We supply strength equipment to small gyms and home users, and our range lacks an adjustable weight bench for presses, rows and sit-ups, with a leg hold-down at its front.
We make fitness equipment: we and nearby firms cut, bend, machine, weld and coat metal, work wood and sew upholstery, and suppliers provide castings, mouldings, extrusions, springs and standard hardware.

1. Volume: 2,000 a year.
2. Carry 300 kg, user and weights together, anywhere along the pads. Nothing may yield at 1.5 times that load.
3. Support the back over at least 800 mm. The back must set flat within 3 degrees, rise to at least 70 degrees in six or more settings, and also decline by at least 15 degrees.
4. The front of the seat must lift by at least 15 degrees, so that the user doesn't slide off.
5. The leg hold-down must adjust over at least 100 mm of height in three or more settings, and take 1,500 N up or down.
6. Accept our existing attachments at the front. They have 40 mm square posts and must clamp by hand.
7. One person beside the bench changes every setting without tools. Releasing the seat takes at most 20 N. Moving parts that pass each other leave 25 mm for fingers.
8. With the seat level, its top is 400 to 550 mm above the floor.
9. With the back flat, the bench is at most 1,950 mm long and 700 mm wide. Mass is at most 45 kg.
10. One person can roll it away, lifting no more than 200 N.
11. It is used indoors on level floors, which it must not mark. Pad covers wipe clean and can be replaced without scrapping the pad.

The designer's answer:

**What the loads ask**

300 kg is about 3,000 N, so I size for 4,500 N. Three cases matter: a user lying flat, a user on the seat, and legs pulling on the hold-down. I measure lengths from the axis of a front upright, which carries the hold-down and receives the attachment posts.

**A spine that gets out of the way of decline**

The simplest frame is one level beam with a foot at each end. With the seat at a usable height, the hinge sits 420 mm above the floor and 66 mm above the beam. A 937 mm back declined by 15 degrees drops 243 mm at its end, so it would hit a level beam. I therefore run the beam level from the upright to a knee at 368 mm, just behind the hinge, and then down at 19.6 degrees to the rear foot.

Both beams are 69.85 x 50.8 mm tube in S235. The feet bear about 1,472 mm apart, so 4,500 N midway gives at most 4,500 x 1,472 / 4 = 1,656 Nm. The sloping beam with a 2 mm wall has a section modulus near 7,650 mm3, which gives about 215 MPa against a yield of 235. A 3 mm wall there would add 1.5 kg.

The level beam does need 3 mm. It has 44 mm square windows, top and bottom, for the attachment post. With 4,500 N on the seat's front edge, the front foot pushes up with 3.9 kN, 289 mm ahead of the windows' rear edge. That is 1,127 Nm on about 4,970 mm3, or 227 MPa. With a 2 mm wall it would be about 320 MPa and yield. A plate welded into the knee's mitre keeps the walls from folding.

**Feet that reach past the legs**

A straight cross foot under the upright is cheap to saw, but 1,500 N down on the hold-down acts 176 mm ahead of its front edge. That is 263 Nm, against roughly 200 Nm from the bench's own weight, so an empty bench would tip. I bend the front foot into a U whose legs run 280 mm forward. With its caps it touches the floor well ahead of the hold-down's axle, which is at 201 mm.

The rear foot is a straight tube. Both feet bolt on with M10 bolts through welded spacers. Four rubber caps are all that stands on the floor.

**Catching the back without a second hand**

A pull pin in an arc plate is the usual rival. At 150 mm radius, 4,500 N at the shoulders, 650 mm from the hinge, puts 19.5 kN on the pin, and the user must hold the pad while pulling it. I choose a strut pivoted 370 mm from the hinge, with a round bar at its foot that drops into a toothed ladder along the sloping beam. Lifting the pad drags the bar over the next tooth, and it falls in by its own weight.

With the back flat the strut stands at 39 degrees and takes about 12.5 kN. Its 50.8 x 25.4 x 2.5 mm tube sees some 36 MPa. Half goes to each 4.76 mm ladder plate, where the 19.05 mm bar bears at about 70 MPa. The plates are bare stainless steel, because a bar sliding over painted teeth would strip them. Their hooks wrap 60 degrees over the notches and keep the bar from riding out.

Seven notches at 99.5 mm pitch give 80, 64, 52, 41, 30, 17 and 0 degrees. The first tooth needs care. With a full hook, the back would have to swing to 96 degrees to pass it, but the pads touch at about 89.5. Wrapped only 25 degrees, that tooth is 13 mm lower and is passed at 89. Behind the last tooth is a ledge. With the bar lifted onto it, a bridge between the back rails lies on the folded strut, for 18 degrees of decline.

The two rails are 38.1 x 25.4 x 3 mm tube in S355. At the strut's pivot they take about 1,600 Nm together. A load at the shoulders makes 4,500 x 0.28 = 1,260 Nm.

**One shaft for seat and back**

Seat and back turn on the same shaft, a 15.875 mm tube round an M10 bolt. The lock nut tightens the washers on the tube's ends and leaves the rails 0.8 mm of play a side. The tube's wall leaves 111 mm2 for each washer to sit on. Flanged plastic bushes need no grease. The strut's shaft is the same piece. It carries 6.25 kN at each end on 115 mm2, or 54 MPa in shear. Its bending depends on how each rail's two walls share the load, so that goes on the test list.

For the tilt, a pull pin would again need a hand under a loaded seat. I hang a notched sector from the seat, beside the beam, and lay a sprung latch bar across the beam's top. The load goes through the bar into the beam right next to it. Ramps push the bar aside as the seat rises, to 9 and 18 degrees. Pushing the bar's handle rearward lets the seat down.

**A hold-down that comes off**

The attachment post needs the inside of the upright, so the hold-down must leave it. A closed sleeve could not pass the boss for the clamping knob on the upright's rear wall. A U of 6.35 mm plate, open at the rear, can, and it comes off forwards once its cross pin is out. Four holes at 40 mm pitch set the height.

At 1,500 N the moment about the pin is 301 Nm. The web bears on the upright 35 mm from the pin, so the pin takes about 8.6 kN, or 55 MPa in double shear. Half of that reaches each cheek across some 11 mm of web beside the arm's weld, which makes 47 Nm. If only half the slider's 72 mm height carries it, the web sees about 195 MPa, against a yield of 355 in its S355. A 4.76 mm plate in S235 would see about 350 MPa and keep a set. Two foam rollers turn the load into something shins can bear, and a bent handle ahead of them serves for lifting the bench.

**Pads**

Each pad is 15 mm plywood with foam above it and a 1 mm vinyl-coated cover, 60 mm in all except at the seat's thicker nose. The back pad is 888 mm long. Four M8 bolts into tee nuts hold each pad, and a zip round the lower edge lets the cover off.

**How it is made**

At 2,000 a year, stock sections and flat cutting beat dedicated tools for the steel. Tubes are sawn and drilled in jigs, and the windows milled. The U foot and handle are draw bent, the foot at 165 mm radius, over three times the tube's depth. Plates are laser cut, and saddle and slider folded on a press brake. Weldments are MIG welded in fixtures and powder coated, with bores and threads masked. Boards are routed, foam and rubber parts moulded. Borders, linings, the seat panel and roller sleeves are die cut flat; the back panel is stretched over a block. Fasteners, bushes, plugs, wheels, pin, knob, zips and cords are bought.

**Order of assembly**

Weld and coat the frame, then press in its bushes. Fit caps and wheels to the feet and bolt the feet on. Bolt on the ladder plates with their notches in line. Fit latch and spring, then the seat frame, strut and back frame on their shafts. Bolt on the finished pads. Last come the hold-down, its pin and the knob.

**Check against the brief**

1. Volume: suits these processes; not costed.
2. 300 kg: missed at the head end. At 4,500 N the rails reach yield when all the load lies more than 725 mm from the hinge, which is the last 210 mm of the pad. At 3,000 N only the last 35 mm or so is out of bounds. The rails must be deeper, as a load at the pad's end makes 4,500 x 0.567 = 2,550 Nm, and the board needs steel under it to that end; both add weight. From the middle of the seat to the shoulders it holds by these sums. The seat's front edge is missed too, as only the plywood carries load ahead of the seat's frame: 4,500 x 0.144 = 648 Nm on its 370 x 15 mm makes 47 MPa, and birch plywood is rated at about 40. The frame must reach further forward, and the edge is then to be tested. So are the latch bar's 9.5 mm neck, which 8.8 kN acting 5.4 mm out takes to about 330 of its 355 MPa, the saddle, both pivot shafts and the peaks at weld toes, at window corners and under the latch.
3. Back: met as drawn, with 888 mm, seven settings from 0.3 to 80 degrees, and 18 degrees of decline. Deeper rails need a deeper bridge, to keep them off the bar in decline. That holds the back higher, so the 15 degrees are to be checked again.
4. Seat: met, 18 degrees. With the back in its top notch, that setting squeezes the pads' corners by about 5 mm each, so the back must be set first.
5. Hold-down: height met, four settings over 120 mm. By the sum above the slider's web springs back from 1,500 N; the strength of the whole hold-down is to be tested. Nothing but the user's hand holds the carrier while the pin is out. A sprung catch must engage at each setting and keep it on the upright until a hand frees it.
6. Attachments: met. The post has 2 mm a side in the windows and 0.5 mm in the socket's rubber collar, and a knob clamps it. The hold-down must come off first.
7. Adjusting: no tools, met. The latch's spring takes 7 to 13 N at the handle, and friction under the seat's weight adds to that, so seat release is to be tested. Finger room is missed: in decline the rails pass the ladder plates 12 mm off, the strut always runs 9.5 mm inside them, and the seat's sector passes the beam 3 mm off. The rails must move out 13 mm a side and the strut slim down to leave 25 mm too, with bar, sleeves, shafts and hinge posts worked out anew for the 12.5 x 937 / 650 = 18 kN that a load at the pad's end puts on the strut, and the strut also for decline, where the bar, 856 mm from the hinge and 100 mm beyond the bridge, bends it with 4,500 x 937 / 856 x 0.1 = 490 Nm; the sector needs a fixed guard that keeps fingers out. The slider closes to 12 mm above the saddle and 21 mm under the beam; it needs stops 25 mm off both, and holes at 34 mm pitch, which still give 102 mm of height. The strut's bar runs on 70 mm outside the far rail as a handle, which keeps the hand away from the ladder.
8. Height: met, 495 mm.
9. Size and mass: met as drawn, 1,734 x 600 mm and 39.9 kg. The changes under points 2, 5 and 7 must stay within the 5.1 kg that are left.
10. Moving: the wheels hang 8 mm clear and touch when the bench is tipped about 12 degrees. I estimate 180 N at the handle without the weight of those changes, to be tested with it. Spread alike, the full 45 kg would take 180 x 45 / 39.9 = 203 N, so the changes must stay within 4.4 kg or sit nearer the wheels.
11. Floor and covers: the covers are met, as their vinyl wipes clean and they unzip once the pad is unbolted. Only rubber stands on the floor and plastic wheels roll over it; whether they mark it is to be tested.

One more trade-off: the pads lie 94 mm apart when flat, which lets them clear each other upright but leaves a dip under the user.

I have yet to draw the changes under points 2, 3, 5 and 7 into the model that follows, and I won't release the bench until all of them are in.

design.py (build123d, millimetres) builds the pieces and their assembly, and ends with product, the parts list, where each made piece names the folder of its shop programs. Its other words: bodies: what moves as one, the first standing still; joins: how the copies of a body hold; joints: a tree, each at 0 in the pose drawn; after: joints that move first; holds_by: the pair that keeps a setting, or hand, or load; stops: copies that meet at the end of a range; followers: pushed along until they touch; springs: their two ends; order: each copy with the way it comes from, and how far; show: about six seconds of the product at work; comes_out: pulls right out; seat: steadied by a rider; in_place: wound, tied or threaded where it sits; carries: the load of its use; yearly: how many are made in a year; spec: the ratings, loads, sizes and flows of such a product. Part 1 of 2:

FILE: design.py
"""Adjustable weight bench: ladder backrest, ratchet seat, roller hold-down on the front upright."""
from functools import cache
from math import acos, asin, atan2, cos, degrees, hypot, radians, sin, tan

from build123d import *


# Stock
WIDE, DEEP, TUBE_R = 69.85, 50.8, 4  # frame and foot tube
WALL, STRUT_WALL, RAIL_WALL, UPRIGHT_WALL = 2, 2.5, 3, 3
BEAM_WALL = UPRIGHT_WALL  # the level beam takes the upright's moment at its windows, and the seat's load from the latch
FLAT = 25.4  # depth of rails and strut
SHEET, PLATE, THICK = 3.04, 4.76, 6.35
ROUND = 19.05  # cross bar, latch pivot, knob boss, axle nuts
M8_HOLE, M10_HOLE = 9, 11
SPACER_D, SPACER_WALL, SPACER_HOLE = 15.875, 2.4, 16  # spacers keep bolts from crushing a tube
RAIL_SPACER, RAIL_SPACER_HOLE, WELD_CHAMFER = 12.7, 12.8, 1.5

# Feet
SOLE, SOLE_L = 6, 68
FOOT_Z = SOLE + WIDE / 2
U_SPAN, U_LEG, U_R = 548, 280, 165  # on the centre line
REAR_X, REAR_L = 1205, 500
CAP_NOSE, CAP_TOP, CAP_KNEE, CAP_R = 42, 20, 35, 4
CAP_WALL, CAP_SPIGOT = 4, 30
SOFT_TIGHT = 1  # push fit of rubber and foam
SADDLE_L, SADDLE_FRONT, SADDLE_IN, SADDLE_R, SADDLE_BOLT_Y = 120, 68, DEEP + 0.8, 5, 44
SADDLE_REAR = 48
FLANGE_L, FLANGE_H, FLANGE_BOLT_Y = 144, 66, 52
WHEEL_D, WHEEL_Y, WHEEL_Z = 60, 187, 38
WHEEL_W, WHEEL_OUT, FORK_H, FORK_IN = 26, 36, 30, 27.4
WHEEL_SLEEVE_D, WHEEL_BORE = 12.7, 13
BADGE = 40, 160, 0.91

# Frame
BEAM_Z, NOSE_X, KNEE_X = 329, -41, 368
BEAM_TOP = BEAM_Z + DEEP / 2
UPRIGHT_Z = SOLE + WIDE + SHEET
UPRIGHT_L = BEAM_Z - DEEP / 2 - UPRIGHT_Z
FLANGE_X = REAR_X - DEEP / 2 - PLATE
SLOPE = degrees(atan2(BEAM_Z - FOOT_Z, FLANGE_X - KNEE_X))
SLOPE_L = hypot(BEAM_Z - FOOT_Z, FLANGE_X - KNEE_X)
KNEE_GAP = SHEET / 2 / cos(radians(SLOPE / 2))  # a plate in the mitre keeps the walls from folding
HINGE_X, HINGE_Z = 343, 420
POST_W, POST_DOWN, POST_UP = 50, 110, 18
SOCKET_H, COLLAR_H, COLLAR_WALL = 37, 20, 2.5
WINDOW, WINDOW_R = 44, 5  # passes a 40 mm square attachment post, which the knob clamps in the upright once the hold-down is off
KNOB_D, KNOB_L, KNOB_FLUTES = 37, 28, 10
BOSS_L, KNOB_STUD = 20, 30

# Ladder: along the sloping beam from its middle bolt, and above the beam's axis
LADDER_AT, LADDER_FRONT, LEAD_IN = 435, -355, 12
LADDER_BOLTS = -340, 0, 340
NOTCHES, FIRST_NOTCH, NOTCH_PITCH = 7, -286.5, 99.5
LAND, NOTCH_R, TIP_R, HOOK = 27, 16, 14, 60
FIRST_HOOK = 25  # the first tooth is lower, so that the bar passes it before the back is upright
LEDGE, LADDER_REAR = 62, 378  # the last tooth ends in a ledge, on which the bar lies in decline

# Backrest: along the rails from the hinge
RAIL_W, RAIL_IN, RAIL_FRONT, RAIL_REAR = 38.1, 52, -29, 804
RAIL_Y = RAIL_IN + RAIL_W / 2
STRUT_AT, STRUT_L = 370, 486  # the strut hangs far enough back for the top notch to catch before the back is upright
BAR_NEAR, BAR_FAR = 52, 160  # the cross bar runs on as a handle on the far side
BACK_BOLTS = 120, 775
BRIDGE_AT = BACK_BOLTS[1]  # joins the rails, and lies on the folded strut in decline
SHAFT_D, SHAFT_WALL, SHAFT_HOLE, END_PLAY = 15.875, 2.8, 16, 0.8
SHAFT_L = 2 * (RAIL_IN + RAIL_W + END_PLAY)
SLEEVE_D, SLEEVE_WALL, SLEEVE_HOLE = 22.225, 2.5, 22.5
BUSH_BORE, BUSH_D, BUSH_L, BUSH_T = 16, 18, 12, 1
TOP_COPE, BAR_COPE = 5, 2.5  # the strut ends so far short of its two axes
STRUT_SLEEVE_L = 2 * (RAIL_IN - END_PLAY - BUSH_T)
POST_SLEEVE_L = (STRUT_SLEEVE_L - WIDE) / 2
PLUG_HEAD, PLUG_DEEP = 3, 17

# Seat frame and latch
SEAT_Z, SEAT_TUBE_H, SEAT_FRONT, SEAT_REAR = 15, 38.1, -270, 30
SEAT_SLEEVE_L = WIDE - 2 * (BUSH_T + END_PLAY)
WING_L, WING_W, WING_X, SEAT_BOLT_Y = 210, 70, -162, 76
SEAT_BOLTS = WING_X - 75, WING_X + 75
SECTOR_Y, SECTOR_R, SECTOR_REAR, SECTOR_END, TAIL, TAIL_RAMP = 38, 260, -180, 37.5, 46, 37
SEAT_STEP, SEAT_NOTCHES, TOOTH, RAMP, RAMP_L = 9, 3, 8, 48, 25.5
SEAT_STOP = 23.9  # the tail meets the open latch
LATCH_SLEEVE_D, LATCH_SLEEVE_L = 20.637, DEEP - 2 * BUSH_T
LATCH_X, LATCH_Y, LATCH_H = 132, -(WIDE + LATCH_SLEEVE_D) / 2, 18
LATCH_L, LATCH_T, LATCH_OPEN = 200, 9.53, 13
NECK_H, NECK_FROM, NECK_TO = 9.5, 81, 95  # the lever is cut away underneath where the sector's teeth pass
LATCH_BORE, LATCH_BUSH_D = 14, 16
SHANK_D, SHANK_L = LATCH_BORE - 0.05, DEEP + 0.5
STUD_D, STUD_L, RELIEF_D, RELIEF_W = 10, 16, 7.7, 2.5  # M10 end of the latch pivot
STOP_AT, STOP_H = 35, 22
GUSSET_L, GUSSET_H = 19, 15  # behind the stop
SPRING_D, SPRING_WIRE, SPRING_FREE, SPRING_AT = 9, 1.3, 66, 60
EYE_L, EYE_R, EYE_HOLE = 8.5, 5.5, 5
ANCHOR_X, ANCHOR_Y, ANCHOR_UP, ANCHOR_L = 34, -17, 11, 20
LUG_Y, LUG_L, LUG_H, LUG_CORNER = -7.5, 17, 19, 4  # its corner clears the socket's weld

# Hold-down: along the arm from the slider
HOLE_D, HOLE_PITCH, HOLES, PIN_Z = 10.5, 40, 4, 247
SLIDER_H, SLIDER_REAR, SLIDER_R = 72, 28, 2
SLIDER_T = THICK  # its web takes the arm's moment
PAD_T, PAD_H, WEB_PAD_W, CHEEK_PAD_W, WEB_PLAY, CHEEK_PLAY = 1, 70, 60, 40, 0.3, 0.7  # wear pads inside the slider
SLIDER_IN, SLIDER_WEB = WIDE + 2 * (PAD_T + CHEEK_PLAY), DEEP / 2 + PAD_T + WEB_PLAY  # between the cheeks; from the pin to the web
ARM_RISE, ARM_L, AXLE_AT = 25.5, 237, 186
AXLE_D, AXLE_WALL, AXLE_HOLE, AXLE_NUT_L, AXLE_NUT_IN = 23.812, 2.3, 24, 15, 4
HANDLE_D, HANDLE_OUT, HANDLE_R, HANDLE_DOWN = 22.225, 90, 50, 200
GRIP_D, GRIP_L, GRIP_END, GRIP_VENT, GRIP_GROOVES = 29, 121, 4, 4, (42, 54, 66)
ROLLER_D, ROLLER_L, ROLLER_R, PLEATS, PLEAT_R, HEM_D = 108, 190, 18, 22, 4, 40
CORD_D, HEM_GAP = 3, 18  # each cord comes out of its hem over so many degrees at the seam
AXLE_L = DEEP + 2 * ROLLER_L
DISC_D = 72
PIN_D, PIN_L = 10, 96

# Pads: from the hinge, and above the pad's underside
VINYL, BOARD, BOARD_INSET = 1, 15, 7
PAD_Z, EDGE_R, SEAM_AT = FLAT / 2, 7, 8
LAP = 6  # seam allowance
TURN_DOWN = SEAM_AT + LAP
ZIP_H, ZIP_T, ZIP_START = 19, 1.2, -316
BACK_REAR, BACK_W, HEAD_W, BACK_H, BACK_RAMP, BACK_R = 937, 308, 234, 60, 55, 22
SEAT_NOSE, SEAT_W, SEAT_BACK_W, SEAT_H, SEAT_RAMP, SEAT_R = -414, 384, 366, 60, 60, 20
BACK_FRONT, SEAT_BACK = 49, -45
PAD_LOW = 36  # the facing ends' corners are eased, to clear each other while the bar passes the first tooth
LOBE_R, BELLY, SLOT_W, SLOT_END = 43, 28, 82, -306
LOBE_END = -320  # the lobes' foam ends and the lining begins
LOBE_W = (SEAT_W - SLOT_W) / 2
TEE_D, TEE_T, TEE_H, TEE_HOLE, TEE_SEAT = 22, 1.5, 13, 10, 23
BACK_HOLES = [(x, side * RAIL_Y) for x in BACK_BOLTS for side in (-1, 1)]
SEAT_HOLES = [(x, side * SEAT_BOLT_Y) for x in SEAT_BOLTS for side in (-1, 1)]

# Fasteners by thread: across flats, head, nut, nut with its nylon collar; washer bore, outside, thickness
HEX = {5: (8, 3.5, 4.7, 6.3), 8: (13, 5.3, 6.8, 9.2), 10: (16, 6.4, 8.4, 11.4)}
WASHER = {8: (8.4, 16, 1.6), 10: (10.5, 20, 2)}
UP, DOWN = (Align.CENTER, Align.CENTER, Align.MIN), (Align.CENTER, Align.CENTER, Align.MAX)


def polar(r, angle):
    return Vector(r * cos(radians(angle)), r * sin(radians(angle)))


def notch_centre(k):
    """Notch k of the ladder, as x and z from the hinge."""
    return Vector(KNEE_X - HINGE_X, BEAM_Z - HINGE_Z) + Vector(LADDER_AT + FIRST_NOTCH + k * NOTCH_PITCH, LAND + NOTCH_R).rotate(Axis.Z, -SLOPE)


def back_angle(k):
    """The backrest's angle with the cross bar seated in notch k."""
    n, reach = notch_centre(k), STRUT_L - NOTCH_R + ROUND / 2
    return degrees(atan2(n.Y, n.X) + acos((STRUT_AT**2 + n.length**2 - reach**2) / (2 * STRUT_AT * n.length)))


# Shapes that several pieces share
def box_tube(w, h, start, end, bevels=(0, 0), cross=(), wall=WALL, r=TUBE_R):
    """Along X. cross: holes (x, z, d) through both sides."""
    a, b = (h * tan(radians(angle)) for angle in bevels)
    with BuildPart() as tube:
        with BuildSketch(Plane.YZ.offset(start - h)):
            RectangleRounded(w, h, r)
            RectangleRounded(w - 2 * wall, h - 2 * wall, r - wall, mode=Mode.SUBTRACT)
        extrude(amount=end - start + 2 * h)
        with BuildSketch(Plane.XZ):
            Polygon((start - a, -h), (end - b, -h), (end + b, h), (start + a, h), align=None)
        extrude(amount=w, both=True, mode=Mode.INTERSECT)
        for x, z, d in cross:
            with Locations(Location((x, 0, z), (90, 0, 0))):
                Hole(d / 2, w)
    return tube.part


def spacer_holes(tube, places, d, through):
    """Holes along the Z of each place, countersunk at both ends for welds that are dressed flush."""
    with BuildPart() as part:
        add(tube)
        with Locations(*(place * Rot(turn, 0, 0) * Pos(0, 0, through / 2) for place in places for turn in (0, 180))):
            CounterSinkHole(d / 2, d / 2 + WELD_CHAMFER, through, 90)
    return part.part


def round_bar(d, length, bore=0):
    with BuildPart() as bar:
        Cylinder(d / 2, length)
        if bore:
            Hole(bore / 2)
    return bar.part


def plate(length, width, thickness, corner, holes=(), d=0):
    with BuildPart() as part:
        with BuildSketch():
            RectangleRounded(length, width, corner)
            if holes:
                with Locations(*holes):
                    Circle(d / 2, mode=Mode.SUBTRACT)
        extrude(amount=thickness)
    return part.part


def lug(reach, r, d, thickness):
    """A round-ended tab about its hole, with its foot at x = -reach."""
    with BuildPart() as part:
        with BuildSketch():
            Rectangle(reach, 2 * r, align=(Align.MAX, Align.CENTER))
            Circle(r)
            Circle(d / 2, mode=Mode.SUBTRACT)
        extrude(amount=thickness)
    return part.part


def channel(inside, leg, length, t=SHEET):
    """A U bent from sheet, along Y, with its web under z = 0."""
    with BuildPart() as part:
        with BuildSketch(Plane.XZ):
            with Locations((0, leg)):
                RectangleRounded(inside + 2 * t, 2 * (leg + t), 2 * t)
                RectangleRounded(inside, 2 * leg, t, mode=Mode.SUBTRACT)
            split(bisect_by=Plane.XZ.offset(-leg))
        extrude(amount=length / 2, both=True)
    return part.part


# Frame
UPRIGHT_HOLES = [PIN_Z - UPRIGHT_Z - k * HOLE_PITCH for k in range(HOLES)]


def make_upright():
    with BuildPart() as upright:
        add(box_tube(WIDE, DEEP, 0, UPRIGHT_L, cross=[(x, 0, HOLE_D) for x in UPRIGHT_HOLES], wall=UPRIGHT_WALL))
        with Locations((UPRIGHT_HOLES[0], 0, -DEEP / 2)):
            Hole(M10_HOLE / 2, 2 * UPRIGHT_WALL)
    return upright.part


def make_knob_boss():
    return round_bar(ROUND, BOSS_L, 10)  # tapped M10


def make_level_beam():
    with BuildPart() as beam:
        add(box_tube(WIDE, DEEP, NOSE_X, KNEE_X - KNEE_GAP, (0, SLOPE / 2), wall=BEAM_WALL))
        with BuildSketch():
            RectangleRounded(WINDOW, WINDOW, WINDOW_R)
        extrude(amount=DEEP, both=True, mode=Mode.SUBTRACT)
    return beam.part


def make_sloping_beam():
    tube = box_tube(WIDE, DEEP, KNEE_GAP, SLOPE_L, (-SLOPE / 2, -SLOPE))
    return spacer_holes(tube, [Location((LADDER_AT + s, 0, 0), (90, 0, 0)) for s in LADDER_BOLTS], SPACER_HOLE, WIDE)


def make_beam_spacer():
    return round_bar(SPACER_D, WIDE, SPACER_D - 2 * SPACER_WALL)


def make_end_plate():
    return plate(DEEP - WALL, WIDE - WALL, SHEET, TUBE_R - WALL / 2)


def make_knee_plate():
    return plate(DEEP - WALL / 2, WIDE - WALL, SHEET, TUBE_R - WALL / 2)


def make_socket():
    return box_tube(DEEP, DEEP, 0, SOCKET_H)


def make_socket_collar():
    with BuildPart() as collar:
        with BuildSketch(Plane.XY.offset(COLLAR_WALL - COLLAR_H)):
            RectangleRounded(DEEP + 2 * COLLAR_WALL, DEEP + 2 * COLLAR_WALL, TUBE_R + COLLAR_WALL)
        extrude(amount=COLLAR_H, taper=1)
        fillet(collar.edges().group_by(Axis.Z)[-1], 1.5)
        with BuildSketch():
            RectangleRounded(DEEP - SOFT_TIGHT, DEEP - SOFT_TIGHT, TUBE_R - SOFT_TIGHT / 2)
        extrude(amount=-COLLAR_H, taper=-0.6, mode=Mode.SUBTRACT)
        fillet(collar.edges().filter_by_position(Axis.Z, -0.1, 0.1), 0.7)
        with BuildSketch():
            RectangleRounded(WINDOW - 3, WINDOW - 3, 2)
        extrude(amount=COLLAR_WALL, mode=Mode.SUBTRACT)
    return collar.part


def make_hinge_post():
    with BuildPart() as post:
        with BuildSketch() as outline:
            with Locations((0, (POST_UP - POST_DOWN) / 2)):
                Rectangle(POST_W, POST_UP + POST_DOWN)
            fillet(outline.vertices().group_by(Axis.Y)[-1], POST_UP)
            Circle(SLEEVE_HOLE / 2, mode=Mode.SUBTRACT)
        extrude(amount=PLATE)
    return post.part


def make_post_sleeve():
    return round_bar(SLEEVE_D, POST_SLEEVE_L, BUSH_D)


def make_saddle():
    with BuildPart() as saddle:
        add(channel(SADDLE_IN, SADDLE_FRONT, SADDLE_L))
        with Locations((0, 0, SADDLE_REAR)):
            Box(DEEP, SADDLE_L, DEEP, align=(Align.MIN, Align.CENTER, Align.MIN), mode=Mode.SUBTRACT)
        fillet(saddle.edges().filter_by(Axis.X).filter_by_position(Axis.Z, SADDLE_REAR - 1, SADDLE_FRONT + 1), SADDLE_R)
        with Locations(*(Location((0, y, WIDE / 2), (0, 90, 0)) for y in (-SADDLE_BOLT_Y, SADDLE_BOLT_Y))):
            Hole(M10_HOLE / 2, DEEP)
    return saddle.part


def make_rear_flange():
    return plate(FLANGE_H, FLANGE_L, PLATE, 3, [(0, -FLANGE_BOLT_Y), (0, FLANGE_BOLT_Y)], M10_HOLE)


def make_latch_sleeve():
    return round_bar(LATCH_SLEEVE_D, LATCH_SLEEVE_L, LATCH_BUSH_D)


def make_latch_stop():
    with BuildPart() as stop:
        with BuildSketch() as outline:
            Polygon((0, 0), (GUSSET_L, 0), (GUSSET_L, THICK), (THICK, GUSSET_H), (THICK, STOP_H), (0, STOP_H), align=None)
            fillet(outline.vertices().filter_by_position(Axis.Y, 1, STOP_H + 1), 2)
        extrude(amount=THICK)
    return stop.part


def make_spring_lug():
    with BuildPart() as tab:
        with BuildSketch() as outline:
            Rectangle(LUG_L, LUG_H)
            chamfer(outline.vertices().group_by(Axis.Y)[0].sort_by(Axis.X)[0], LUG_CORNER)
            fillet(outline.vertices().group_by(Axis.Y)[-1], 2)
            with Locations((0, ANCHOR_UP - LUG_H / 2)):
                Circle(5 / 2, mode=Mode.SUBTRACT)  # tapped M5
        extrude(amount=PLATE)
    return tab.part


# Feet
def make_u_foot():
    with BuildPart() as foot:
        with BuildLine():
            FilletPolyline((-U_LEG, -U_SPAN / 2), (0, -U_SPAN / 2), (0, U_SPAN / 2), (-U_LEG, U_SPAN / 2), radius=U_R)
        with BuildSketch(Plane.YZ.offset(-U_LEG)):
            with Locations((-U_SPAN / 2, 0)):
                RectangleRounded(DEEP, WIDE, TUBE_R)
                RectangleRounded(DEEP - 2 * WALL, WIDE - 2 * WALL, TUBE_R - WALL, mode=Mode.SUBTRACT)
        sweep()
    return spacer_holes(foot.part, [Location((0, y, 0), (0, 90, 0)) for y in (-SADDLE_BOLT_Y, SADDLE_BOLT_Y)], SPACER_HOLE, DEEP)


def make_rear_foot():
    tube = box_tube(DEEP, WIDE, -REAR_L / 2, REAR_L / 2)
    return spacer_holes(tube, [Location((x, 0, 0), (90, 0, 0)) for x in (-FLANGE_BOLT_Y, FLANGE_BOLT_Y)], SPACER_HOLE, DEEP)


def cap_hollow():
    side, top, nose = DEEP / 2 - WALL - CAP_WALL, WIDE / 2 - WALL - CAP_WALL, CAP_NOSE - WALL - CAP_WALL
    with BuildPart() as hollow:
        with BuildSketch(Plane.XZ):
            Polygon((-CAP_SPIGOT, -top), (nose, -top), (nose, CAP_KNEE - FOOT_Z), (CAP_TOP - CAP_WALL, top), (-CAP_SPIGOT, top), align=None)
        extrude(amount=side, both=True)
    return hollow.part


@cache
def make_foot_cap():
    """The nose points along +X; spigot and sole run back along the tube."""
    top, floor = WIDE / 2, -FOOT_Z
    with BuildPart() as cap:
        with BuildSketch(Plane.XZ):
            Polygon((0, floor), (CAP_NOSE, floor), (CAP_NOSE, floor + CAP_KNEE), (CAP_TOP, top), (0, top), align=None)
        extrude(amount=DEEP / 2, both=True)
        fillet([e for e in cap.edges() if e.center().X > 0 and e.center().Z > floor], CAP_R)
        with BuildSketch(Plane.XY.offset(floor)) as sole:
            Rectangle(SOLE_L, DEEP, align=(Align.MAX, Align.CENTER))
            fillet(sole.vertices().group_by(Axis.X)[0], CAP_R)
        extrude(amount=SOLE)
        with BuildSketch(Plane.YZ):
            RectangleRounded(DEEP - 2 * WALL + SOFT_TIGHT, WIDE - 2 * WALL + SOFT_TIGHT, TUBE_R - WALL)
        extrude(amount=-CAP_SPIGOT)
        chamfer(cap.edges().filter_by_position(Axis.X, -CAP_SPIGOT - 1, 1 - CAP_SPIGOT).filter_by_position(Axis.Z, -top, top, (False, True)), 1.5)
        add(cap_hollow(), mode=Mode.SUBTRACT)
    return cap.part


def make_foot_spacer():
    return round_bar(SPACER_D, DEEP, SPACER_D - 2 * SPACER_WALL)


def make_wheel_lug():
    return lug(WHEEL_OUT, FORK_H / 2, 8.5, PLATE)


def make_wheel_sleeve():  # the nut tightens the lugs on it and leaves the wheel free
    return round_bar(WHEEL_SLEEVE_D, FORK_IN, WHEEL_SLEEVE_D - 2 * WALL)


def make_name_plate():
    return plate(*BADGE, 6)


# Backrest
def ladder_tooth(wrap):
    """From one notch to the next; the hook wraps so far over its notch."""
    notch = Vector(0, LAND + NOTCH_R)
    tip, after = notch + polar(NOTCH_R + TIP_R, wrap), notch + Vector(NOTCH_PITCH, 0)
    gap = after - tip
    back = 90 - degrees(asin((NOTCH_R + TIP_R) / gap.length) - atan2(gap.Y, gap.X))  # normal of the tooth's sloping back
    with BuildSketch() as tooth:
        with BuildLine():
            hook = CenterArc(notch, NOTCH_R, -90, 90 + wrap)
            crest = CenterArc(tip, TIP_R, 180 + wrap, back - 180 - wrap)
            root = CenterArc(after, NOTCH_R, 180 + back, 90 - back)
            Line(crest @ 1, root @ 0)
            Polyline(root @ 1, (NOTCH_PITCH, 0), (0, 0), hook @ 0)
        make_face()
    return tooth.sketch

def make_ladder_plate():
    with BuildPart() as ladder:
        with BuildSketch() as outline:
            Polygon((LADDER_FRONT, -DEEP / 2), (LADDER_REAR, -DEEP / 2), (LADDER_REAR, LAND), (LADDER_FRONT + LEAD_IN, LAND), (LADDER_FRONT, DEEP / 2), align=None)
            for k in range(NOTCHES):
                with Locations((FIRST_NOTCH + k * NOTCH_PITCH, 0)):
                    add(ladder_tooth(HOOK if k else FIRST_HOOK))
            with Locations((LADDER_REAR, 0)):
                Rectangle(2 * NOTCH_R, LEDGE, align=(Align.MAX, Align.MIN))
            split(bisect_by=Plane.YZ.offset(LADDER_REAR), keep=Keep.BOTTOM)
            ends = outline.vertices().group_by(Axis.X)
            fillet(ends[0] + ends[-1] + ends[-2], 2)
            with Locations(*((s, 0) for s in LADDER_BOLTS)):
                Circle(M10_HOLE / 2, mode=Mode.SUBTRACT)
        extrude(amount=PLATE)
    return ladder.part

def make_back_rail():
    tube = box_tube(RAIL_W, FLAT, RAIL_FRONT, RAIL_REAR, cross=[(x, 0, SHAFT_HOLE) for x in (0, STRUT_AT)], wall=RAIL_WALL)
    return spacer_holes(tube, [Pos(x, 0, 0) for x in BACK_BOLTS], RAIL_SPACER_HOLE, FLAT)


def make_rail_spacer():
    return round_bar(RAIL_SPACER, FLAT, RAIL_SPACER - 2 * WALL)


def make_rail_bridge():
    return box_tube(RAIL_W, FLAT, -RAIL_IN, RAIL_IN, wall=RAIL_WALL)


def make_strut():
    return box_tube(DEEP, FLAT, TOP_COPE, STRUT_L - BAR_COPE, cross=[(0, 0, SLEEVE_D), (STRUT_L, 0, ROUND)], wall=STRUT_WALL)


def make_strut_sleeve():
    return round_bar(SLEEVE_D, STRUT_SLEEVE_L, BUSH_D)


def make_cross_bar():
    return round_bar(ROUND, BAR_NEAR + BAR_FAR)


def make_pivot_shaft():
    """A tube round the bolt, which tightens both washers on its ends and leaves the rails free."""
    return round_bar(SHAFT_D, SHAFT_L, SHAFT_D - 2 * SHAFT_WALL)


# Seat frame and latch
def make_seat_tube():
    return box_tube(DEEP, SEAT_TUBE_H, SEAT_FRONT, SEAT_REAR, cross=[(0, SEAT_TUBE_H / 2 - SEAT_Z, SLEEVE_HOLE)])


def make_seat_sleeve():
    return round_bar(SLEEVE_D, SEAT_SLEEVE_L, BUSH_D)


def make_seat_wing():
    return plate(WING_L, WING_W, THICK, 5, [(x - WING_X, SEAT_BOLT_Y - (DEEP + WING_W) / 2) for x in SEAT_BOLTS], M8_HOLE)


def make_ratchet_sector():
    """Drawn about the hinge. Each notch rests on the latch and leaves it by a ramp; the last ramp runs on as a stop."""
    root = Vector(LATCH_X - LATCH_T / 2 - HINGE_X, BEAM_TOP + LATCH_H - HINGE_Z)
    heel, top, teeth = root - Vector(0, NECK_H + 0.5), SEAT_Z - THICK, []
    for k in range(SEAT_NOTCHES):
        tip = root + Vector(TOOTH, 0) if k else Vector(SECTOR_REAR, root.Y)
        toe = heel + (polar(RAMP_L, -RAMP) if k < SEAT_NOTCHES - 1 else polar(TAIL, -TAIL_RAMP))
        teeth += [p.rotate(Axis.Z, k * SEAT_STEP) for p in (tip, root, heel, toe)]
    start = 180 - degrees(asin(top / SECTOR_R))
    with BuildPart() as sector:
        with BuildSketch() as outline:
            with BuildLine():
                rim = CenterArc((0, 0), SECTOR_R, start, 180 + SECTOR_END - start)
                Polyline(rim @ 0, (SECTOR_REAR, top), *teeth, rim @ 1)
            make_face()
            fillet(outline.vertices().sort_by(Axis.Y)[0], 25)
            fillet(outline.vertices().sort_by(Axis.X)[-1], 1.5)
            with Locations(*((root - Vector(0, 1.5)).rotate(Axis.Z, k * SEAT_STEP) for k in range(SEAT_NOTCHES))):  # reliefs for the latch's edge
                Circle(1.5, mode=Mode.SUBTRACT)
        extrude(amount=THICK)
    return sector.part


def make_latch_pivot():
    with BuildPart() as pivot:
        Cylinder(ROUND / 2, LATCH_H, align=UP)
        Cylinder(SHANK_D / 2, SHANK_L, align=DOWN)
        Cylinder(RELIEF_D / 2, SHANK_L + RELIEF_W, align=DOWN)
        with Locations((0, 0, -SHANK_L - RELIEF_W)):
            Cylinder(STUD_D / 2, STUD_L - RELIEF_W, align=DOWN)  # M10
        chamfer(pivot.edges().sort_by(Axis.Z)[0], 1)
    return pivot.part


def make_latch_lever():  # its handle reaches out on the far side
    with BuildPart() as lever:
        with BuildSketch() as outline:
            with Locations((ROUND / 2, 0)):
                Rectangle(LATCH_L - ROUND / 2, LATCH_H, align=Align.MIN)
            fillet(outline.vertices().group_by(Axis.X)[-1], LATCH_H / 2 - 1)
            neck = LATCH_H - NECK_H
            Polygon((NECK_FROM - neck / 2, 0), (NECK_TO + neck, 0), (NECK_TO, neck), (NECK_FROM, neck), align=None, mode=Mode.SUBTRACT)
            fillet(outline.vertices().filter_by_position(Axis.X, NECK_FROM - 1, NECK_TO + 1), 3)
        extrude(amount=LATCH_T)
    return lever.part


def make_spring_eye():
    return lug(EYE_L, EYE_R, EYE_HOLE, SHEET)


EYE = Vector(LATCH_X - LATCH_T / 2 - EYE_L, LATCH_Y + SPRING_AT, BEAM_TOP + ANCHOR_UP)
SPRING_FROM = Vector(ANCHOR_X + 4, ANCHOR_Y, BEAM_TOP + ANCHOR_UP)
SPRING_TO = EYE - (EYE - SPRING_FROM).normalized() * EYE_R
SPRING_L = (SPRING_TO - SPRING_FROM).length


def make_latch_spring():  # its hooks go round the screw and through the eye
    with BuildPart() as spring:
        Cylinder(SPRING_D / 2, SPRING_L, align=UP)
        Hole(SPRING_D / 2 - SPRING_WIRE)
    return spring.part


# Hold-down
def make_slider():
    """A bent U along Y, with its web under z = 0. It is open at the rear, and comes off the upright once the pin is out."""
    leg = SLIDER_WEB + SLIDER_REAR
    with BuildPart() as slider:
        add(channel(SLIDER_IN, leg, SLIDER_H, SLIDER_T))
        fillet(slider.edges().filter_by(Axis.X).group_by(Axis.Z)[-1], SLIDER_R)
        with Locations(Location((0, 0, SLIDER_WEB), (0, 90, 0))):
            Hole(HOLE_D / 2, SLIDER_IN)
    return slider.part


def make_web_pad():
    return plate(WEB_PAD_W, PAD_H, PAD_T, 3)


def make_cheek_pad():
    return plate(CHEEK_PAD_W, PAD_H, PAD_T, 3, [(0, 0)], HOLE_D + 2)


def make_roller_arm():
    return box_tube(DEEP, DEEP, 0, ARM_L, (ARM_RISE, 0), [(AXLE_AT, 0, AXLE_HOLE)])


def make_arm_plate():
    return plate(DEEP - WALL, DEEP - WALL, THICK, TUBE_R - WALL / 2)


def make_roller_axle():
    return round_bar(AXLE_D, AXLE_L, AXLE_D - 2 * AXLE_WALL)


def make_axle_nut():
    return round_bar(ROUND, AXLE_NUT_L, 8)  # tapped M8


def make_handle():
    with BuildPart() as handle:
        with BuildLine():
            FilletPolyline((0, 0, 0), (HANDLE_OUT, 0, 0), (HANDLE_OUT, 0, -HANDLE_DOWN), radius=HANDLE_R)
        with BuildSketch(Plane.YZ):
            Circle(HANDLE_D / 2)
            Circle(HANDLE_D / 2 - WALL, mode=Mode.SUBTRACT)
        sweep()
    return handle.part


def make_grip():
    r, flare, collar = GRIP_D / 2, 3.5, 13
    with BuildPart() as grip:
        with BuildSketch(Plane.XZ) as half:
            Polygon((0, 0), (r + flare, 0), (r + flare, GRIP_END), (r, collar), (r, GRIP_L - collar), (r + 1, GRIP_L - collar), (r + 1, GRIP_L), (0, GRIP_L), align=None)
            fillet(half.vertices().group_by(Axis.X)[-1], 2)
            with Locations(*((r, z) for z in GRIP_GROOVES)):
                Circle(1.5, mode=Mode.SUBTRACT)
        revolve(axis=Axis.Z)
        with Locations((0, 0, GRIP_END)):
            Cylinder((HANDLE_D - SOFT_TIGHT) / 2, GRIP_L, align=UP, mode=Mode.SUBTRACT)
        Hole(GRIP_VENT / 2)
    return grip.part


@cache
def roller_body(inset):
    """The roller with the pleats of its gathered ends, inset under the cover's face."""
    shoulder = Vector(ROLLER_D / 2 - ROLLER_R, ROLLER_L / 2 - ROLLER_R) + polar(ROLLER_R + 1, 45)
    with BuildPart() as body:
        Cylinder(ROLLER_D / 2 - inset, ROLLER_L - 2 * inset)
        fillet(body.edges().filter_by(GeomType.CIRCLE), ROLLER_R - inset)
        with PolarLocations(shoulder.X, PLEATS, 180 / PLEATS):
            with Locations(*(Pos(0, 0, end * shoulder.Y) * Rot(0, -45 * end, 0) * Rot(12, 0, 0) for end in (-1, 1))):
                Cylinder(PLEAT_R + inset, 2 * ROLLER_R, mode=Mode.SUBTRACT)
    return body.part


CORD_Z = ROLLER_L / 2 - VINYL - CORD_D / 2
END_FLAT = (ROLLER_D - HEM_D) / 2 - ROLLER_R  # from the shoulder to the cord


@cache
def make_roller_cover():
    """A sleeve whose hems are drawn in by their cords."""
    with BuildPart() as cover:
        add(roller_body(0))
        add(roller_body(VINYL), mode=Mode.SUBTRACT)
        Hole(HEM_D / 2)
        with BuildSketch(Plane.YZ):  # the lap of the long seam
            with Locations((ROLLER_D / 2 - VINYL, 0)):
                Rectangle(VINYL, ROLLER_L - 2 * ROLLER_R, align=(Align.MAX, Align.CENTER))
        revolve(axis=Axis.Z, revolution_arc=degrees(2 * LAP / ROLLER_D))
        with BuildSketch(Plane.YZ):  # each cord's channel, and the folds of the gathers and the turned-back hem as one layer
            with Locations((HEM_D / 2, CORD_Z), (HEM_D / 2, -CORD_Z)):
                Rectangle(END_FLAT, CORD_D, align=(Align.MIN, Align.CENTER))
                Circle(CORD_D / 2 + VINYL)
                Circle(CORD_D / 2, mode=Mode.SUBTRACT)
        revolve(axis=Axis.Z, revolution_arc=360 - HEM_GAP)
    return cover.part


def make_roller_foam():
    with BuildPart() as foam:
        Cylinder(ROLLER_D / 2 - VINYL, ROLLER_L - 2 * VINYL)
        fillet(foam.edges().filter_by(GeomType.CIRCLE), ROLLER_R + 2 * PLEAT_R)
        Hole((AXLE_D - SOFT_TIGHT) / 2)
    return foam.part


def make_end_disc():
    return round_bar(DISC_D, SHEET, 8.5)


# Pads
def inward(sketch, inset):
    with BuildSketch() as smaller:
        add(sketch)
        if inset:
            offset(amount=-inset)
    return smaller.sketch


def back_plan():
    with BuildSketch() as plan:
        Polygon((BACK_FRONT, -BACK_W / 2), (BACK_REAR, -HEAD_W / 2), (BACK_REAR, HEAD_W / 2), (BACK_FRONT, BACK_W / 2), align=None)
        fillet(plan.vertices(), BACK_R)
    return plan.sketch


def back_profile():
    front, rear, low = BACK_FRONT - BACK_RAMP / 2, BACK_REAR + 40, PAD_LOW - (BACK_H - PAD_LOW) / 2
    with BuildSketch() as profile:
        Polygon((front, -30), (rear, -30), (rear, BACK_H), (BACK_FRONT + BACK_RAMP, BACK_H), (front, low), align=None)
        fillet(profile.vertices().group_by(Axis.Y)[-1].sort_by(Axis.X)[0], 120)
    return profile.sketch


def seat_plan(front=SEAT_NOSE - 20):
    half = [(front, SEAT_W / 2), (SLOT_END + 50, SEAT_W / 2), (SEAT_BACK, SEAT_BACK_W / 2)]
    with BuildSketch() as plan:
        Polygon(*((x, -y) for x, y in half), *half[::-1], align=None)
        fillet(plan.vertices().group_by(Axis.X)[-1], SEAT_R)
        fillet(plan.vertices().group_by(Axis.X)[1], 600)
        with Locations((SLOT_END, 0)):
            RectangleRounded(200, SLOT_W, 4, align=(Align.MAX, Align.CENTER), mode=Mode.SUBTRACT)
    return plan.sketch


NOSE = Vector(SEAT_NOSE + LOBE_R, SEAT_H - LOBE_R)  # the lobes' axis


def nose_profile(rear, low):
    """The round lobe with the top that runs on from it, closed behind by the given corners."""
    with BuildSketch() as profile:
        with BuildLine():
            nose = CenterArc(NOSE, LOBE_R, 90, 180 + low)
            Polyline(nose @ 1, *rear, nose @ 0)
        make_face()
    return profile.sketch


def seat_profile():
    rear, floor = SEAT_BACK + SEAT_RAMP / 2, SEAT_H - 2 * LOBE_R
    with BuildSketch() as profile:
        add(nose_profile([(rear, floor), (rear, PAD_LOW - (SEAT_H - PAD_LOW) / 2), (SEAT_BACK - SEAT_RAMP, SEAT_H)], 0))
        fillet(profile.vertices().group_by(Axis.Y)[-1].sort_by(Axis.X)[-1], 150)
    return profile.sketch


def lobe_profile():
    """A lobe's belly rises to the pad's underside at the slot's end."""
    corner = NOSE + polar(LOBE_R, BELLY - 90) + polar(100, BELLY)
    return nose_profile([corner, (corner.X, SEAT_H)], BELLY)


def creases(part):
    """The sharp edges."""
    normals = {}
    for face in part.faces():
        for edge in face.edges():
            normals.setdefault(edge, []).append(face.normal_at(edge @ 0.5))
    return [e for e, (a, b) in normals.items() if a.get_angle(b) > 30]


def cushion(plan, profile, inset):
    """What plan and profile both enclose, with rounded edges."""
    with BuildPart() as body:
        extrude(inward(plan, inset), 2 * SEAT_H, both=True)
        extrude(Plane.XZ * inward(profile, inset), SEAT_W, both=True, mode=Mode.INTERSECT)
        fillet(creases(body.part), EDGE_R - inset)
    return body.part


def skin(plan, profile):
    """The vinyl on a cushion; its sides lie under the border."""
    with BuildPart() as vinyl:
        add(cushion(inward(plan, VINYL), profile, 0))
        add(cushion(inward(plan, VINYL), profile, VINYL), mode=Mode.SUBTRACT)
    return vinyl.part


def side_view(profile, lobe=None):
    """A border seen from the side: from the lining up to the seam."""
    with BuildSketch() as view:
        add(inward(profile, SEAM_AT))
        split(bisect_by=Plane.XZ.offset(-VINYL), keep=Keep.BOTTOM)
        if lobe:
            add(inward(lobe, SEAM_AT))
    return view.sketch


def border(plan, view):
    with BuildPart() as strip:
        extrude(plan - inward(plan, VINYL), 2 * SEAT_H, both=True)
        extrude(Plane.XZ * view, SEAT_W, both=True, mode=Mode.INTERSECT)
    return strip.part


def foam(body, keep, plan=None):
    with BuildPart() as part:
        add(body)
        split(bisect_by=Plane.XY.offset(VINYL), keep=keep)
        if plan:
            extrude(plan, VINYL + BOARD, dir=(0, 0, 1), mode=Mode.SUBTRACT)
    return part.part


def board(plan, holes):
    with BuildPart() as part:
        extrude(plan, BOARD, dir=(0, 0, 1))
        with Locations(*((x, y, BOARD) for x, y in holes)):
            CounterBoreHole(TEE_HOLE / 2, TEE_SEAT / 2, TEE_T)
    return part.part


def lining(plan, holes, start):
    with BuildPart() as part:
        with BuildSketch():
            add(plan)
            split(bisect_by=Plane.YZ.offset(start))
            with Locations(*holes):
                Circle(TEE_HOLE / 2, mode=Mode.SUBTRACT)
        extrude(amount=VINYL)
    return part.part


def back_board_plan():
    return inward(back_plan(), BOARD_INSET)


def seat_board_plan():
    with BuildSketch() as plan:
        add(inward(seat_plan(SEAT_NOSE + LOBE_R / 2), BOARD_INSET))
        fillet(plan.vertices().group_by(Axis.X)[0], EDGE_R)
    return plan.sketch


def make_back_cover():
    with BuildPart() as cover:
        add(skin(back_plan(), back_profile()))
        split(bisect_by=Plane.XY.offset(PAD_LOW - TURN_DOWN))
    return cover.part


def back_border(keep):
    """One half: the two meet at the middle of each end."""
    with BuildPart() as half:
        add(border(back_plan(), side_view(back_profile())))
        split(bisect_by=Plane.XZ, keep=keep)
    return half.part


def make_near_border():
    return back_border(Keep.TOP)


def make_far_border():
    return back_border(Keep.BOTTOM)


def make_back_foam():
    return foam(cushion(back_plan(), back_profile(), VINYL), Keep.TOP, back_board_plan())


def make_back_board():
    return board(back_board_plan(), BACK_HOLES)


def make_back_lining():
    return lining(back_plan(), BACK_HOLES, 0)


def make_seat_cover():
    """One panel runs over the seat, round both noses and up their bellies."""
    end = Plane.YZ.offset(NOSE.X)
    axis = Axis((NOSE.X, 0, NOSE.Y), (0, -1, 0))
    with BuildPart() as cover:
        add(skin(seat_plan(), seat_profile()))
        extrude(Plane.XZ * inward(seat_profile(), TURN_DOWN), SEAT_W, both=True, mode=Mode.SUBTRACT)
        split(bisect_by=Plane.XY)
        split(bisect_by=end)
        sections = cover.faces().filter_by(Axis.X).sort_by(Axis.X)[:2]
        revolve(sections, axis, 180 + BELLY)
        with BuildPart():
            for section in sections:
                extrude(section.rotate(axis, 180 + BELLY), 2 * LOBE_R, dir=(cos(radians(BELLY)), 0, sin(radians(BELLY))))
            split(bisect_by=Plane.XY, keep=Keep.BOTTOM)
    return cover.part


@cache
def seat_borders():
    return border(seat_plan(), side_view(seat_profile(), lobe_profile())).solids().sort_by(SortBy.VOLUME)


def make_seat_border():
    return seat_borders()[1]


def make_slot_border():
    return seat_borders()[0]


def make_seat_foam():
    return foam(cushion(seat_plan(), seat_profile(), VINYL), Keep.TOP, seat_board_plan())


def make_seat_board():
    return board(seat_board_plan(), SEAT_HOLES)


def make_seat_lining():
    return lining(seat_plan(), SEAT_HOLES, LOBE_END)


def make_lobe_foam():
    with BuildSketch() as plan:
        Rectangle(-3 * SEAT_NOSE, LOBE_W)
    with BuildPart() as part:
        add(foam(cushion(plan.sketch, lobe_profile(), VINYL), Keep.BOTTOM))
        split(bisect_by=Plane.YZ.offset(LOBE_END), keep=Keep.BOTTOM)
    return part.part


# Bought parts
def zip_fastener(plan, start, slider):  # the teeth are one plain rib
    """Tape and coil round a pad's lower edge, from x = start on, with the slider on the given plane."""
    with BuildPart() as part:
        for z, height, out in ((0, ZIP_H, ZIP_T), (ZIP_H / 2 - 2.5, 5, 2 * ZIP_T), (ZIP_H - 2, 2, 2 * ZIP_T)):
            with BuildSketch(Plane.XY.offset(z)):
                add(inward(plan, -out) - plan)
                split(bisect_by=Plane.YZ.offset(start))
                with Locations((SLOT_END, 0)):
                    Rectangle(SLOT_W, SLOT_W + 10, mode=Mode.SUBTRACT)
            extrude(amount=height)
        with BuildSketch(slider):
            Ellipse(12, 8)
        extrude(amount=4)
        with BuildSketch(slider.offset(4)):
            Ellipse(9, 5.5)
            SlotOverall(10, 3, mode=Mode.SUBTRACT)
        extrude(amount=-1, mode=Mode.SUBTRACT)
    return part.part


@cache
def hexagon(d, height):
    with BuildPart() as part:
        Cylinder(HEX[d][0] / 2 / cos(radians(30)) + 0.01, height, align=UP)
        chamfer(part.edges().filter_by(GeomType.CIRCLE), d / 12)
        with BuildSketch():
            RegularPolygon(HEX[d][0] / 2, 6, major_radius=False)
        extrude(amount=height, mode=Mode.INTERSECT)
    return part.part


@cache
def bolt(d, length):
    with BuildPart() as part:
        Cylinder(d / 2, length, align=DOWN)
        chamfer(part.edges().sort_by(Axis.Z)[0], 0.6)
        add(hexagon(d, HEX[d][1]))
    return part.part


@cache
def lock_nut(d):
    flats, _, nut, high = HEX[d]
    with BuildPart() as part:
        add(hexagon(d, nut))
        with Locations((0, 0, nut)):
            Cone(0.47 * flats, 0.4 * flats, high - nut, align=UP)
        Hole(d / 2)
    return part.part


@cache
def washer(d):
    with BuildPart() as part:
        Cylinder(WASHER[d][1] / 2, WASHER[d][2], align=UP)
        Hole(WASHER[d][0] / 2)
    return part.part


def button_screw(d, length, head, key):
    with BuildPart() as screw:
        Cylinder(head / 2, 0.55 * d, align=UP)
        fillet(screw.edges().sort_by(Axis.Z)[-1], 0.47 * d)
        Cylinder(d / 2, length, align=DOWN)
        with BuildSketch(Plane.XY.offset(0.55 * d)):
            RegularPolygon(key / 2, 6, major_radius=False)
        extrude(amount=-d / 3, mode=Mode.SUBTRACT)
    return screw.part


@cache
def bush(bore, d):  # at its size when pressed in
    with BuildPart() as part:
        Cylinder(d / 2, BUSH_L - BUSH_T, align=DOWN)
        Cylinder(d / 2 + 3, BUSH_T, align=UP)
        Hole((bore + 0.08) / 2)
    return part.part


@cache
def tube_plug(w, h, wall):  # the ribs are drawn as the tube bends them
    with BuildPart() as plug:
        add(plate(h, w, PLUG_HEAD, TUBE_R))
        fillet(plug.edges().group_by(Axis.Z)[-1], 1.2)
        for inset, z, height in [(wall + 1.2, -PLUG_DEEP, PLUG_DEEP), *((wall, -3.7 * k, 0.9) for k in range(1, 5))]:
            with BuildSketch(Plane.XY.offset(z)):
                RectangleRounded(h - 2 * inset, w - 2 * inset, TUBE_R - wall)
            extrude(amount=height)
        Box(h - 2 * wall - 5.6, w - 2 * wall - 5.6, PLUG_DEEP, align=DOWN, mode=Mode.SUBTRACT)
    return plug.part


@cache
def make_tee_nut():  # the ribs that bite into the board are left off the barrel
    with BuildPart() as nut:
        Cylinder(TEE_D / 2, TEE_T, align=UP)
        Cylinder(TEE_HOLE / 2 + 0.04, TEE_H - TEE_T, align=DOWN)
        Hole(4)
    return nut.part


def make_jam_nut():
    with BuildPart() as nut:
        add(hexagon(5, HEX[5][2]))
        Hole(5 / 2)
    return nut.part


def make_drawcord():  # its knot is left off
    with BuildPart() as cord:
        Torus(HEM_D / 2, CORD_D / 2)
    return cord.part

def make_wheel():
    with BuildPart() as wheel:
        Cylinder(WHEEL_D / 2, WHEEL_W - 4)
        fillet(wheel.edges().filter_by(GeomType.CIRCLE), 5)
        with Locations((0, 0, WHEEL_W / 2 - 5), (0, 0, 5 - WHEEL_W / 2)):
            Cylinder(WHEEL_D / 2 - 7, 10, mode=Mode.SUBTRACT)
        Cylinder(10, WHEEL_W)
        Hole(WHEEL_BORE / 2)
    return wheel.part


def make_knob():
    with BuildPart() as knob:
        Cylinder(KNOB_D / 2, KNOB_L, align=UP)
        fillet(knob.edges().sort_by(Axis.Z)[-1], 4)
        with PolarLocations(KNOB_D / 2 + 1, KNOB_FLUTES):
            Cylinder(3.8, KNOB_L, align=UP, mode=Mode.SUBTRACT)
        Cylinder(5, KNOB_STUD, align=DOWN)
    return knob.part


def make_selector_pin():
    with BuildPart() as pin:
        Cylinder(PIN_D / 2, PIN_L, align=DOWN)
        chamfer(pin.edges().sort_by(Axis.Z)[0], 0.8)
        Cylinder(11, 8, align=UP)  # magnet and knob
        Cylinder(7, 20, align=UP)
        with Locations((0, 0, 20)):
            Cylinder(15, 12, align=UP)
        fillet(pin.edges().filter_by(GeomType.CIRCLE).group_by(SortBy.RADIUS)[-1], 4)
    return pin.part


def facing(x, y, z, way):
    """A place whose Z points the given way."""
    return Plane((x, y, z), z_dir=way).location

SIDES = -1, 1
POSE = back_angle(NOTCHES - 1)
STRUT_TOP = polar(STRUT_AT, POSE)
STRUT_WAY = notch_centre(NOTCHES - 1) - STRUT_TOP
WHEEL_X = REAR_X + DEEP / 2 + WHEEL_OUT

if __name__ == "__main__":
    ACROSS = Rot(90, 0, 0)  # Z toward the near side
    slope = Location((KNEE_X, 0, BEAM_Z), (0, SLOPE, 0))
    seat = Pos(HINGE_X, 0, HINGE_Z)
    back = seat * Rot(0, -POSE, 0)
    strut = seat * Location((STRUT_TOP.X, 0, STRUT_TOP.Y), (0, -degrees(atan2(STRUT_WAY.Y, STRUT_WAY.X)), 0))
    seat_pad, back_pad = seat * Pos(0, 0, SEAT_Z), back * Pos(0, 0, PAD_Z)
    seat_tube = seat_pad * Pos(0, 0, -SEAT_TUBE_H / 2)
    latch = Location((LATCH_X, LATCH_Y, BEAM_TOP), (0, 0, 90))
    slider = Pos(-SLIDER_WEB, 0, PIN_Z) * Plane.YZ.location
    arm = Location((-SLIDER_WEB - SLIDER_T, 0, PIN_Z), (0, 0, 180)) * Rot(0, -ARM_RISE, 0)
    axle = arm * Location((AXLE_AT, 0, 0), (0, 0, 180))
    pin = Location((0, SLIDER_IN / 2 + SLIDER_T, PIN_Z), (-90, 0, 0))

    def outward(place, half):
        """Both ends of a cross axis: the near one, then the far one."""
        return [place * Pos(0, side * half, 0) * Rot(-90 * side, 0, 0) for side in SIDES]

    rails = [back * Pos(0, side * RAIL_Y, 0) for side in SIDES]
    lobes = [seat_pad * Pos(0, side * (SLOT_W + LOBE_W) / 2, 0) for side in SIDES]
    rollers, axle_ends = outward(axle, (DEEP + ROLLER_L) / 2), outward(axle, AXLE_L / 2)
    caps = [Location((-U_LEG, side * U_SPAN / 2, FOOT_Z), (0, 0, 180)) for side in SIDES] + [Location((REAR_X, side * REAR_L / 2, FOOT_Z), (0, 0, 90 * side)) for side in SIDES]
    wheels = [Pos(WHEEL_X, side * WHEEL_Y, WHEEL_Z) for side in SIDES]

    # Bolted joints: the face under the head's washer, and the face under the nut's
    feet = [(facing(-SADDLE_IN / 2 - SHEET, side * SADDLE_BOLT_Y, FOOT_Z, (-1, 0, 0)), facing(SADDLE_IN / 2 + SHEET, side * SADDLE_BOLT_Y, FOOT_Z, (1, 0, 0))) for side in SIDES]
    feet += [(facing(REAR_X + DEEP / 2, side * FLANGE_BOLT_Y, FOOT_Z, (1, 0, 0)), facing(FLANGE_X, side * FLANGE_BOLT_Y, FOOT_Z, (-1, 0, 0))) for side in SIDES]
    ladders = [outward(slope * Pos(LADDER_AT + s, 0, 0), WIDE / 2 + PLATE)[::-1] for s in LADDER_BOLTS]
    pivots = [outward(back * Pos(x, 0, 0), SHAFT_L / 2)[::-1] for x in (0, STRUT_AT)]
    forks = [outward(wheel, FORK_IN / 2 + PLATE)[::-side] for wheel, side in zip(wheels, SIDES)]
    under_latch = latch * Location((0, 0, -SHANK_L), (180, 0, 0))
    under_back = [back * Location((x, y, -FLAT / 2), (180, 0, 0)) for x, y in BACK_HOLES]
    under_seat = [seat_pad * Location((x, y, -THICK), (180, 0, 0)) for x, y in SEAT_HOLES]
    on8, on10 = (Pos(0, 0, WASHER[d][2]) for d in (8, 10))

    assembly = Compound(children=[
        Location((0, 0, UPRIGHT_Z), (0, -90, 0)) * make_upright(),  # Upright-1
        Location((0, 0, BEAM_Z)) * make_level_beam(),  # Level beam-1
        Location((KNEE_X, 0, BEAM_Z), (0, 90 + SLOPE / 2, 0)) * Pos(0, 0, -SHEET / 2) * make_knee_plate(),  # Knee plate-1
        slope * make_sloping_beam(),  # Sloping beam-1
        *[slope * Pos(LADDER_AT + s, 0, 0) * ACROSS * make_beam_spacer() for s in LADDER_BOLTS],  # Beam spacer
        Location((NOSE_X, 0, BEAM_Z), (0, -90, 0)) * make_end_plate(),  # End plate-1
        Location((0, 0, BEAM_TOP), (0, -90, 0)) * make_socket(),  # Socket-1
        Location((0, 0, BEAM_TOP + SOCKET_H)) * make_socket_collar(),  # Socket collar-1
        *[seat * Pos(0, y, 0) * ACROSS * make_hinge_post() for y in (-WIDE / 2, WIDE / 2 + PLATE)],  # Hinge post
        *[place * make_post_sleeve() for place in outward(seat, (WIDE + POST_SLEEVE_L) / 2)],  # Post sleeve
        *[end * bush(BUSH_BORE, BUSH_D) for end in outward(seat, WIDE / 2 + POST_SLEEVE_L)],  # Bush
        Location((0, 0, SOLE + WIDE), (180, 0, 0)) * make_saddle(),  # Saddle-1
        Location((FLANGE_X, 0, FOOT_Z), (0, 90, 0)) * make_rear_flange(),  # Rear flange-1
        Location((LATCH_X, LATCH_Y, BEAM_Z)) * make_latch_sleeve(),  # Latch sleeve-1
        *[facing(LATCH_X, LATCH_Y, BEAM_Z + end * LATCH_SLEEVE_L / 2, (0, 0, end)) * bush(LATCH_BORE, LATCH_BUSH_D) for end in SIDES],  # Latch bush
        latch * Rot(0, 0, -LATCH_OPEN) * Location((STOP_AT + THICK / 2, -LATCH_T / 2, 0), (90, -90, 0)) * make_latch_stop(),  # Latch stop-1
        Location((ANCHOR_X, LUG_Y + PLATE, BEAM_TOP + LUG_H / 2)) * ACROSS * make_spring_lug(),  # Spring lug-1
        Location((0, 0, FOOT_Z)) * make_u_foot(),  # U foot-1
        Location((REAR_X, 0, FOOT_Z), (0, 0, 90)) * make_rear_foot(),  # Rear foot-1
        *[place * make_foot_cap() for place in caps],  # Foot cap
        *[Location((x, side * y, FOOT_Z), (0, 90, 0)) * make_foot_spacer() for x, y in ((0, SADDLE_BOLT_Y), (REAR_X, FLANGE_BOLT_Y)) for side in SIDES],  # Foot spacer
        *[face * make_wheel_lug() for place in wheels for face in outward(place, FORK_IN / 2)],  # Wheel lug
        *[place * ACROSS * make_wheel() for place in wheels],  # Wheel
        *[place * ACROSS * make_wheel_sleeve() for place in wheels],  # Wheel sleeve
        Location((REAR_X, 0, SOLE + WIDE)) * make_name_plate(),  # Name plate-1
        *[slope * Pos(LADDER_AT, y, 0) * ACROSS * make_ladder_plate() for y in (-WIDE / 2, WIDE / 2 + PLATE)],  # Ladder plate
        *[place * make_back_rail() for place in rails],  # Back rail
        back * Location((BRIDGE_AT, 0, 0), (0, 0, 90)) * make_rail_bridge(),  # Rail bridge-1
        *[rail * Pos(x, 0, 0) * make_rail_spacer() for rail in rails for x in BACK_BOLTS],  # Rail spacer
        *[rail * Location((x, 0, 0), (0, turn, 0)) * tube_plug(RAIL_W, FLAT, RAIL_WALL) for rail in rails for x, turn in ((RAIL_FRONT, -90), (RAIL_REAR, 90))],  # Rail plug
        strut * make_strut(),  # Strut-1
        strut * ACROSS * make_strut_sleeve(),  # Strut sleeve-1
        *[end * bush(BUSH_BORE, BUSH_D) for end in outward(strut, STRUT_SLEEVE_L / 2)],  # Bush
        strut * Pos(STRUT_L, (BAR_FAR - BAR_NEAR) / 2, 0) * ACROSS * make_cross_bar(),  # Cross bar-1
        *[back * Pos(x, 0, 0) * ACROSS * make_pivot_shaft() for x in (0, STRUT_AT)],  # Pivot shaft
        back_pad * make_back_cover(),  # Back cover-1
        back_pad * make_near_border(),  # Near border-1
        back_pad * make_far_border(),  # Far border-1
        back_pad * make_back_foam(),  # Back foam-1
        back_pad * Pos(0, 0, VINYL) * make_back_board(),  # Back board-1
        back_pad * make_back_lining(),  # Back lining-1
        back_pad * zip_fastener(back_plan(), 0, Plane.YZ.offset(BACK_REAR).shift_origin((BACK_REAR, 0, ZIP_H / 2))),  # Back zip-1
        seat_tube * make_seat_tube(),  # Seat tube-1
        seat * ACROSS * make_seat_sleeve(),  # Seat sleeve-1
        *[end * bush(BUSH_BORE, BUSH_D) for end in outward(seat, SEAT_SLEEVE_L / 2)],  # Bush
        *[seat_tube * Location((x, 0, 0), (0, turn, 0)) * tube_plug(DEEP, SEAT_TUBE_H, WALL) for x, turn in ((SEAT_FRONT, -90), (SEAT_REAR, 90))],  # Seat plug
        *[seat_pad * Location((WING_X, side * (DEEP + WING_W) / 2, -THICK), (0, 0, 90 - 90 * side)) * make_seat_wing() for side in SIDES],  # Seat wing
        seat * Pos(0, SECTOR_Y + THICK, 0) * ACROSS * make_ratchet_sector(),  # Ratchet sector-1
        seat_pad * make_seat_cover(),  # Seat cover-1
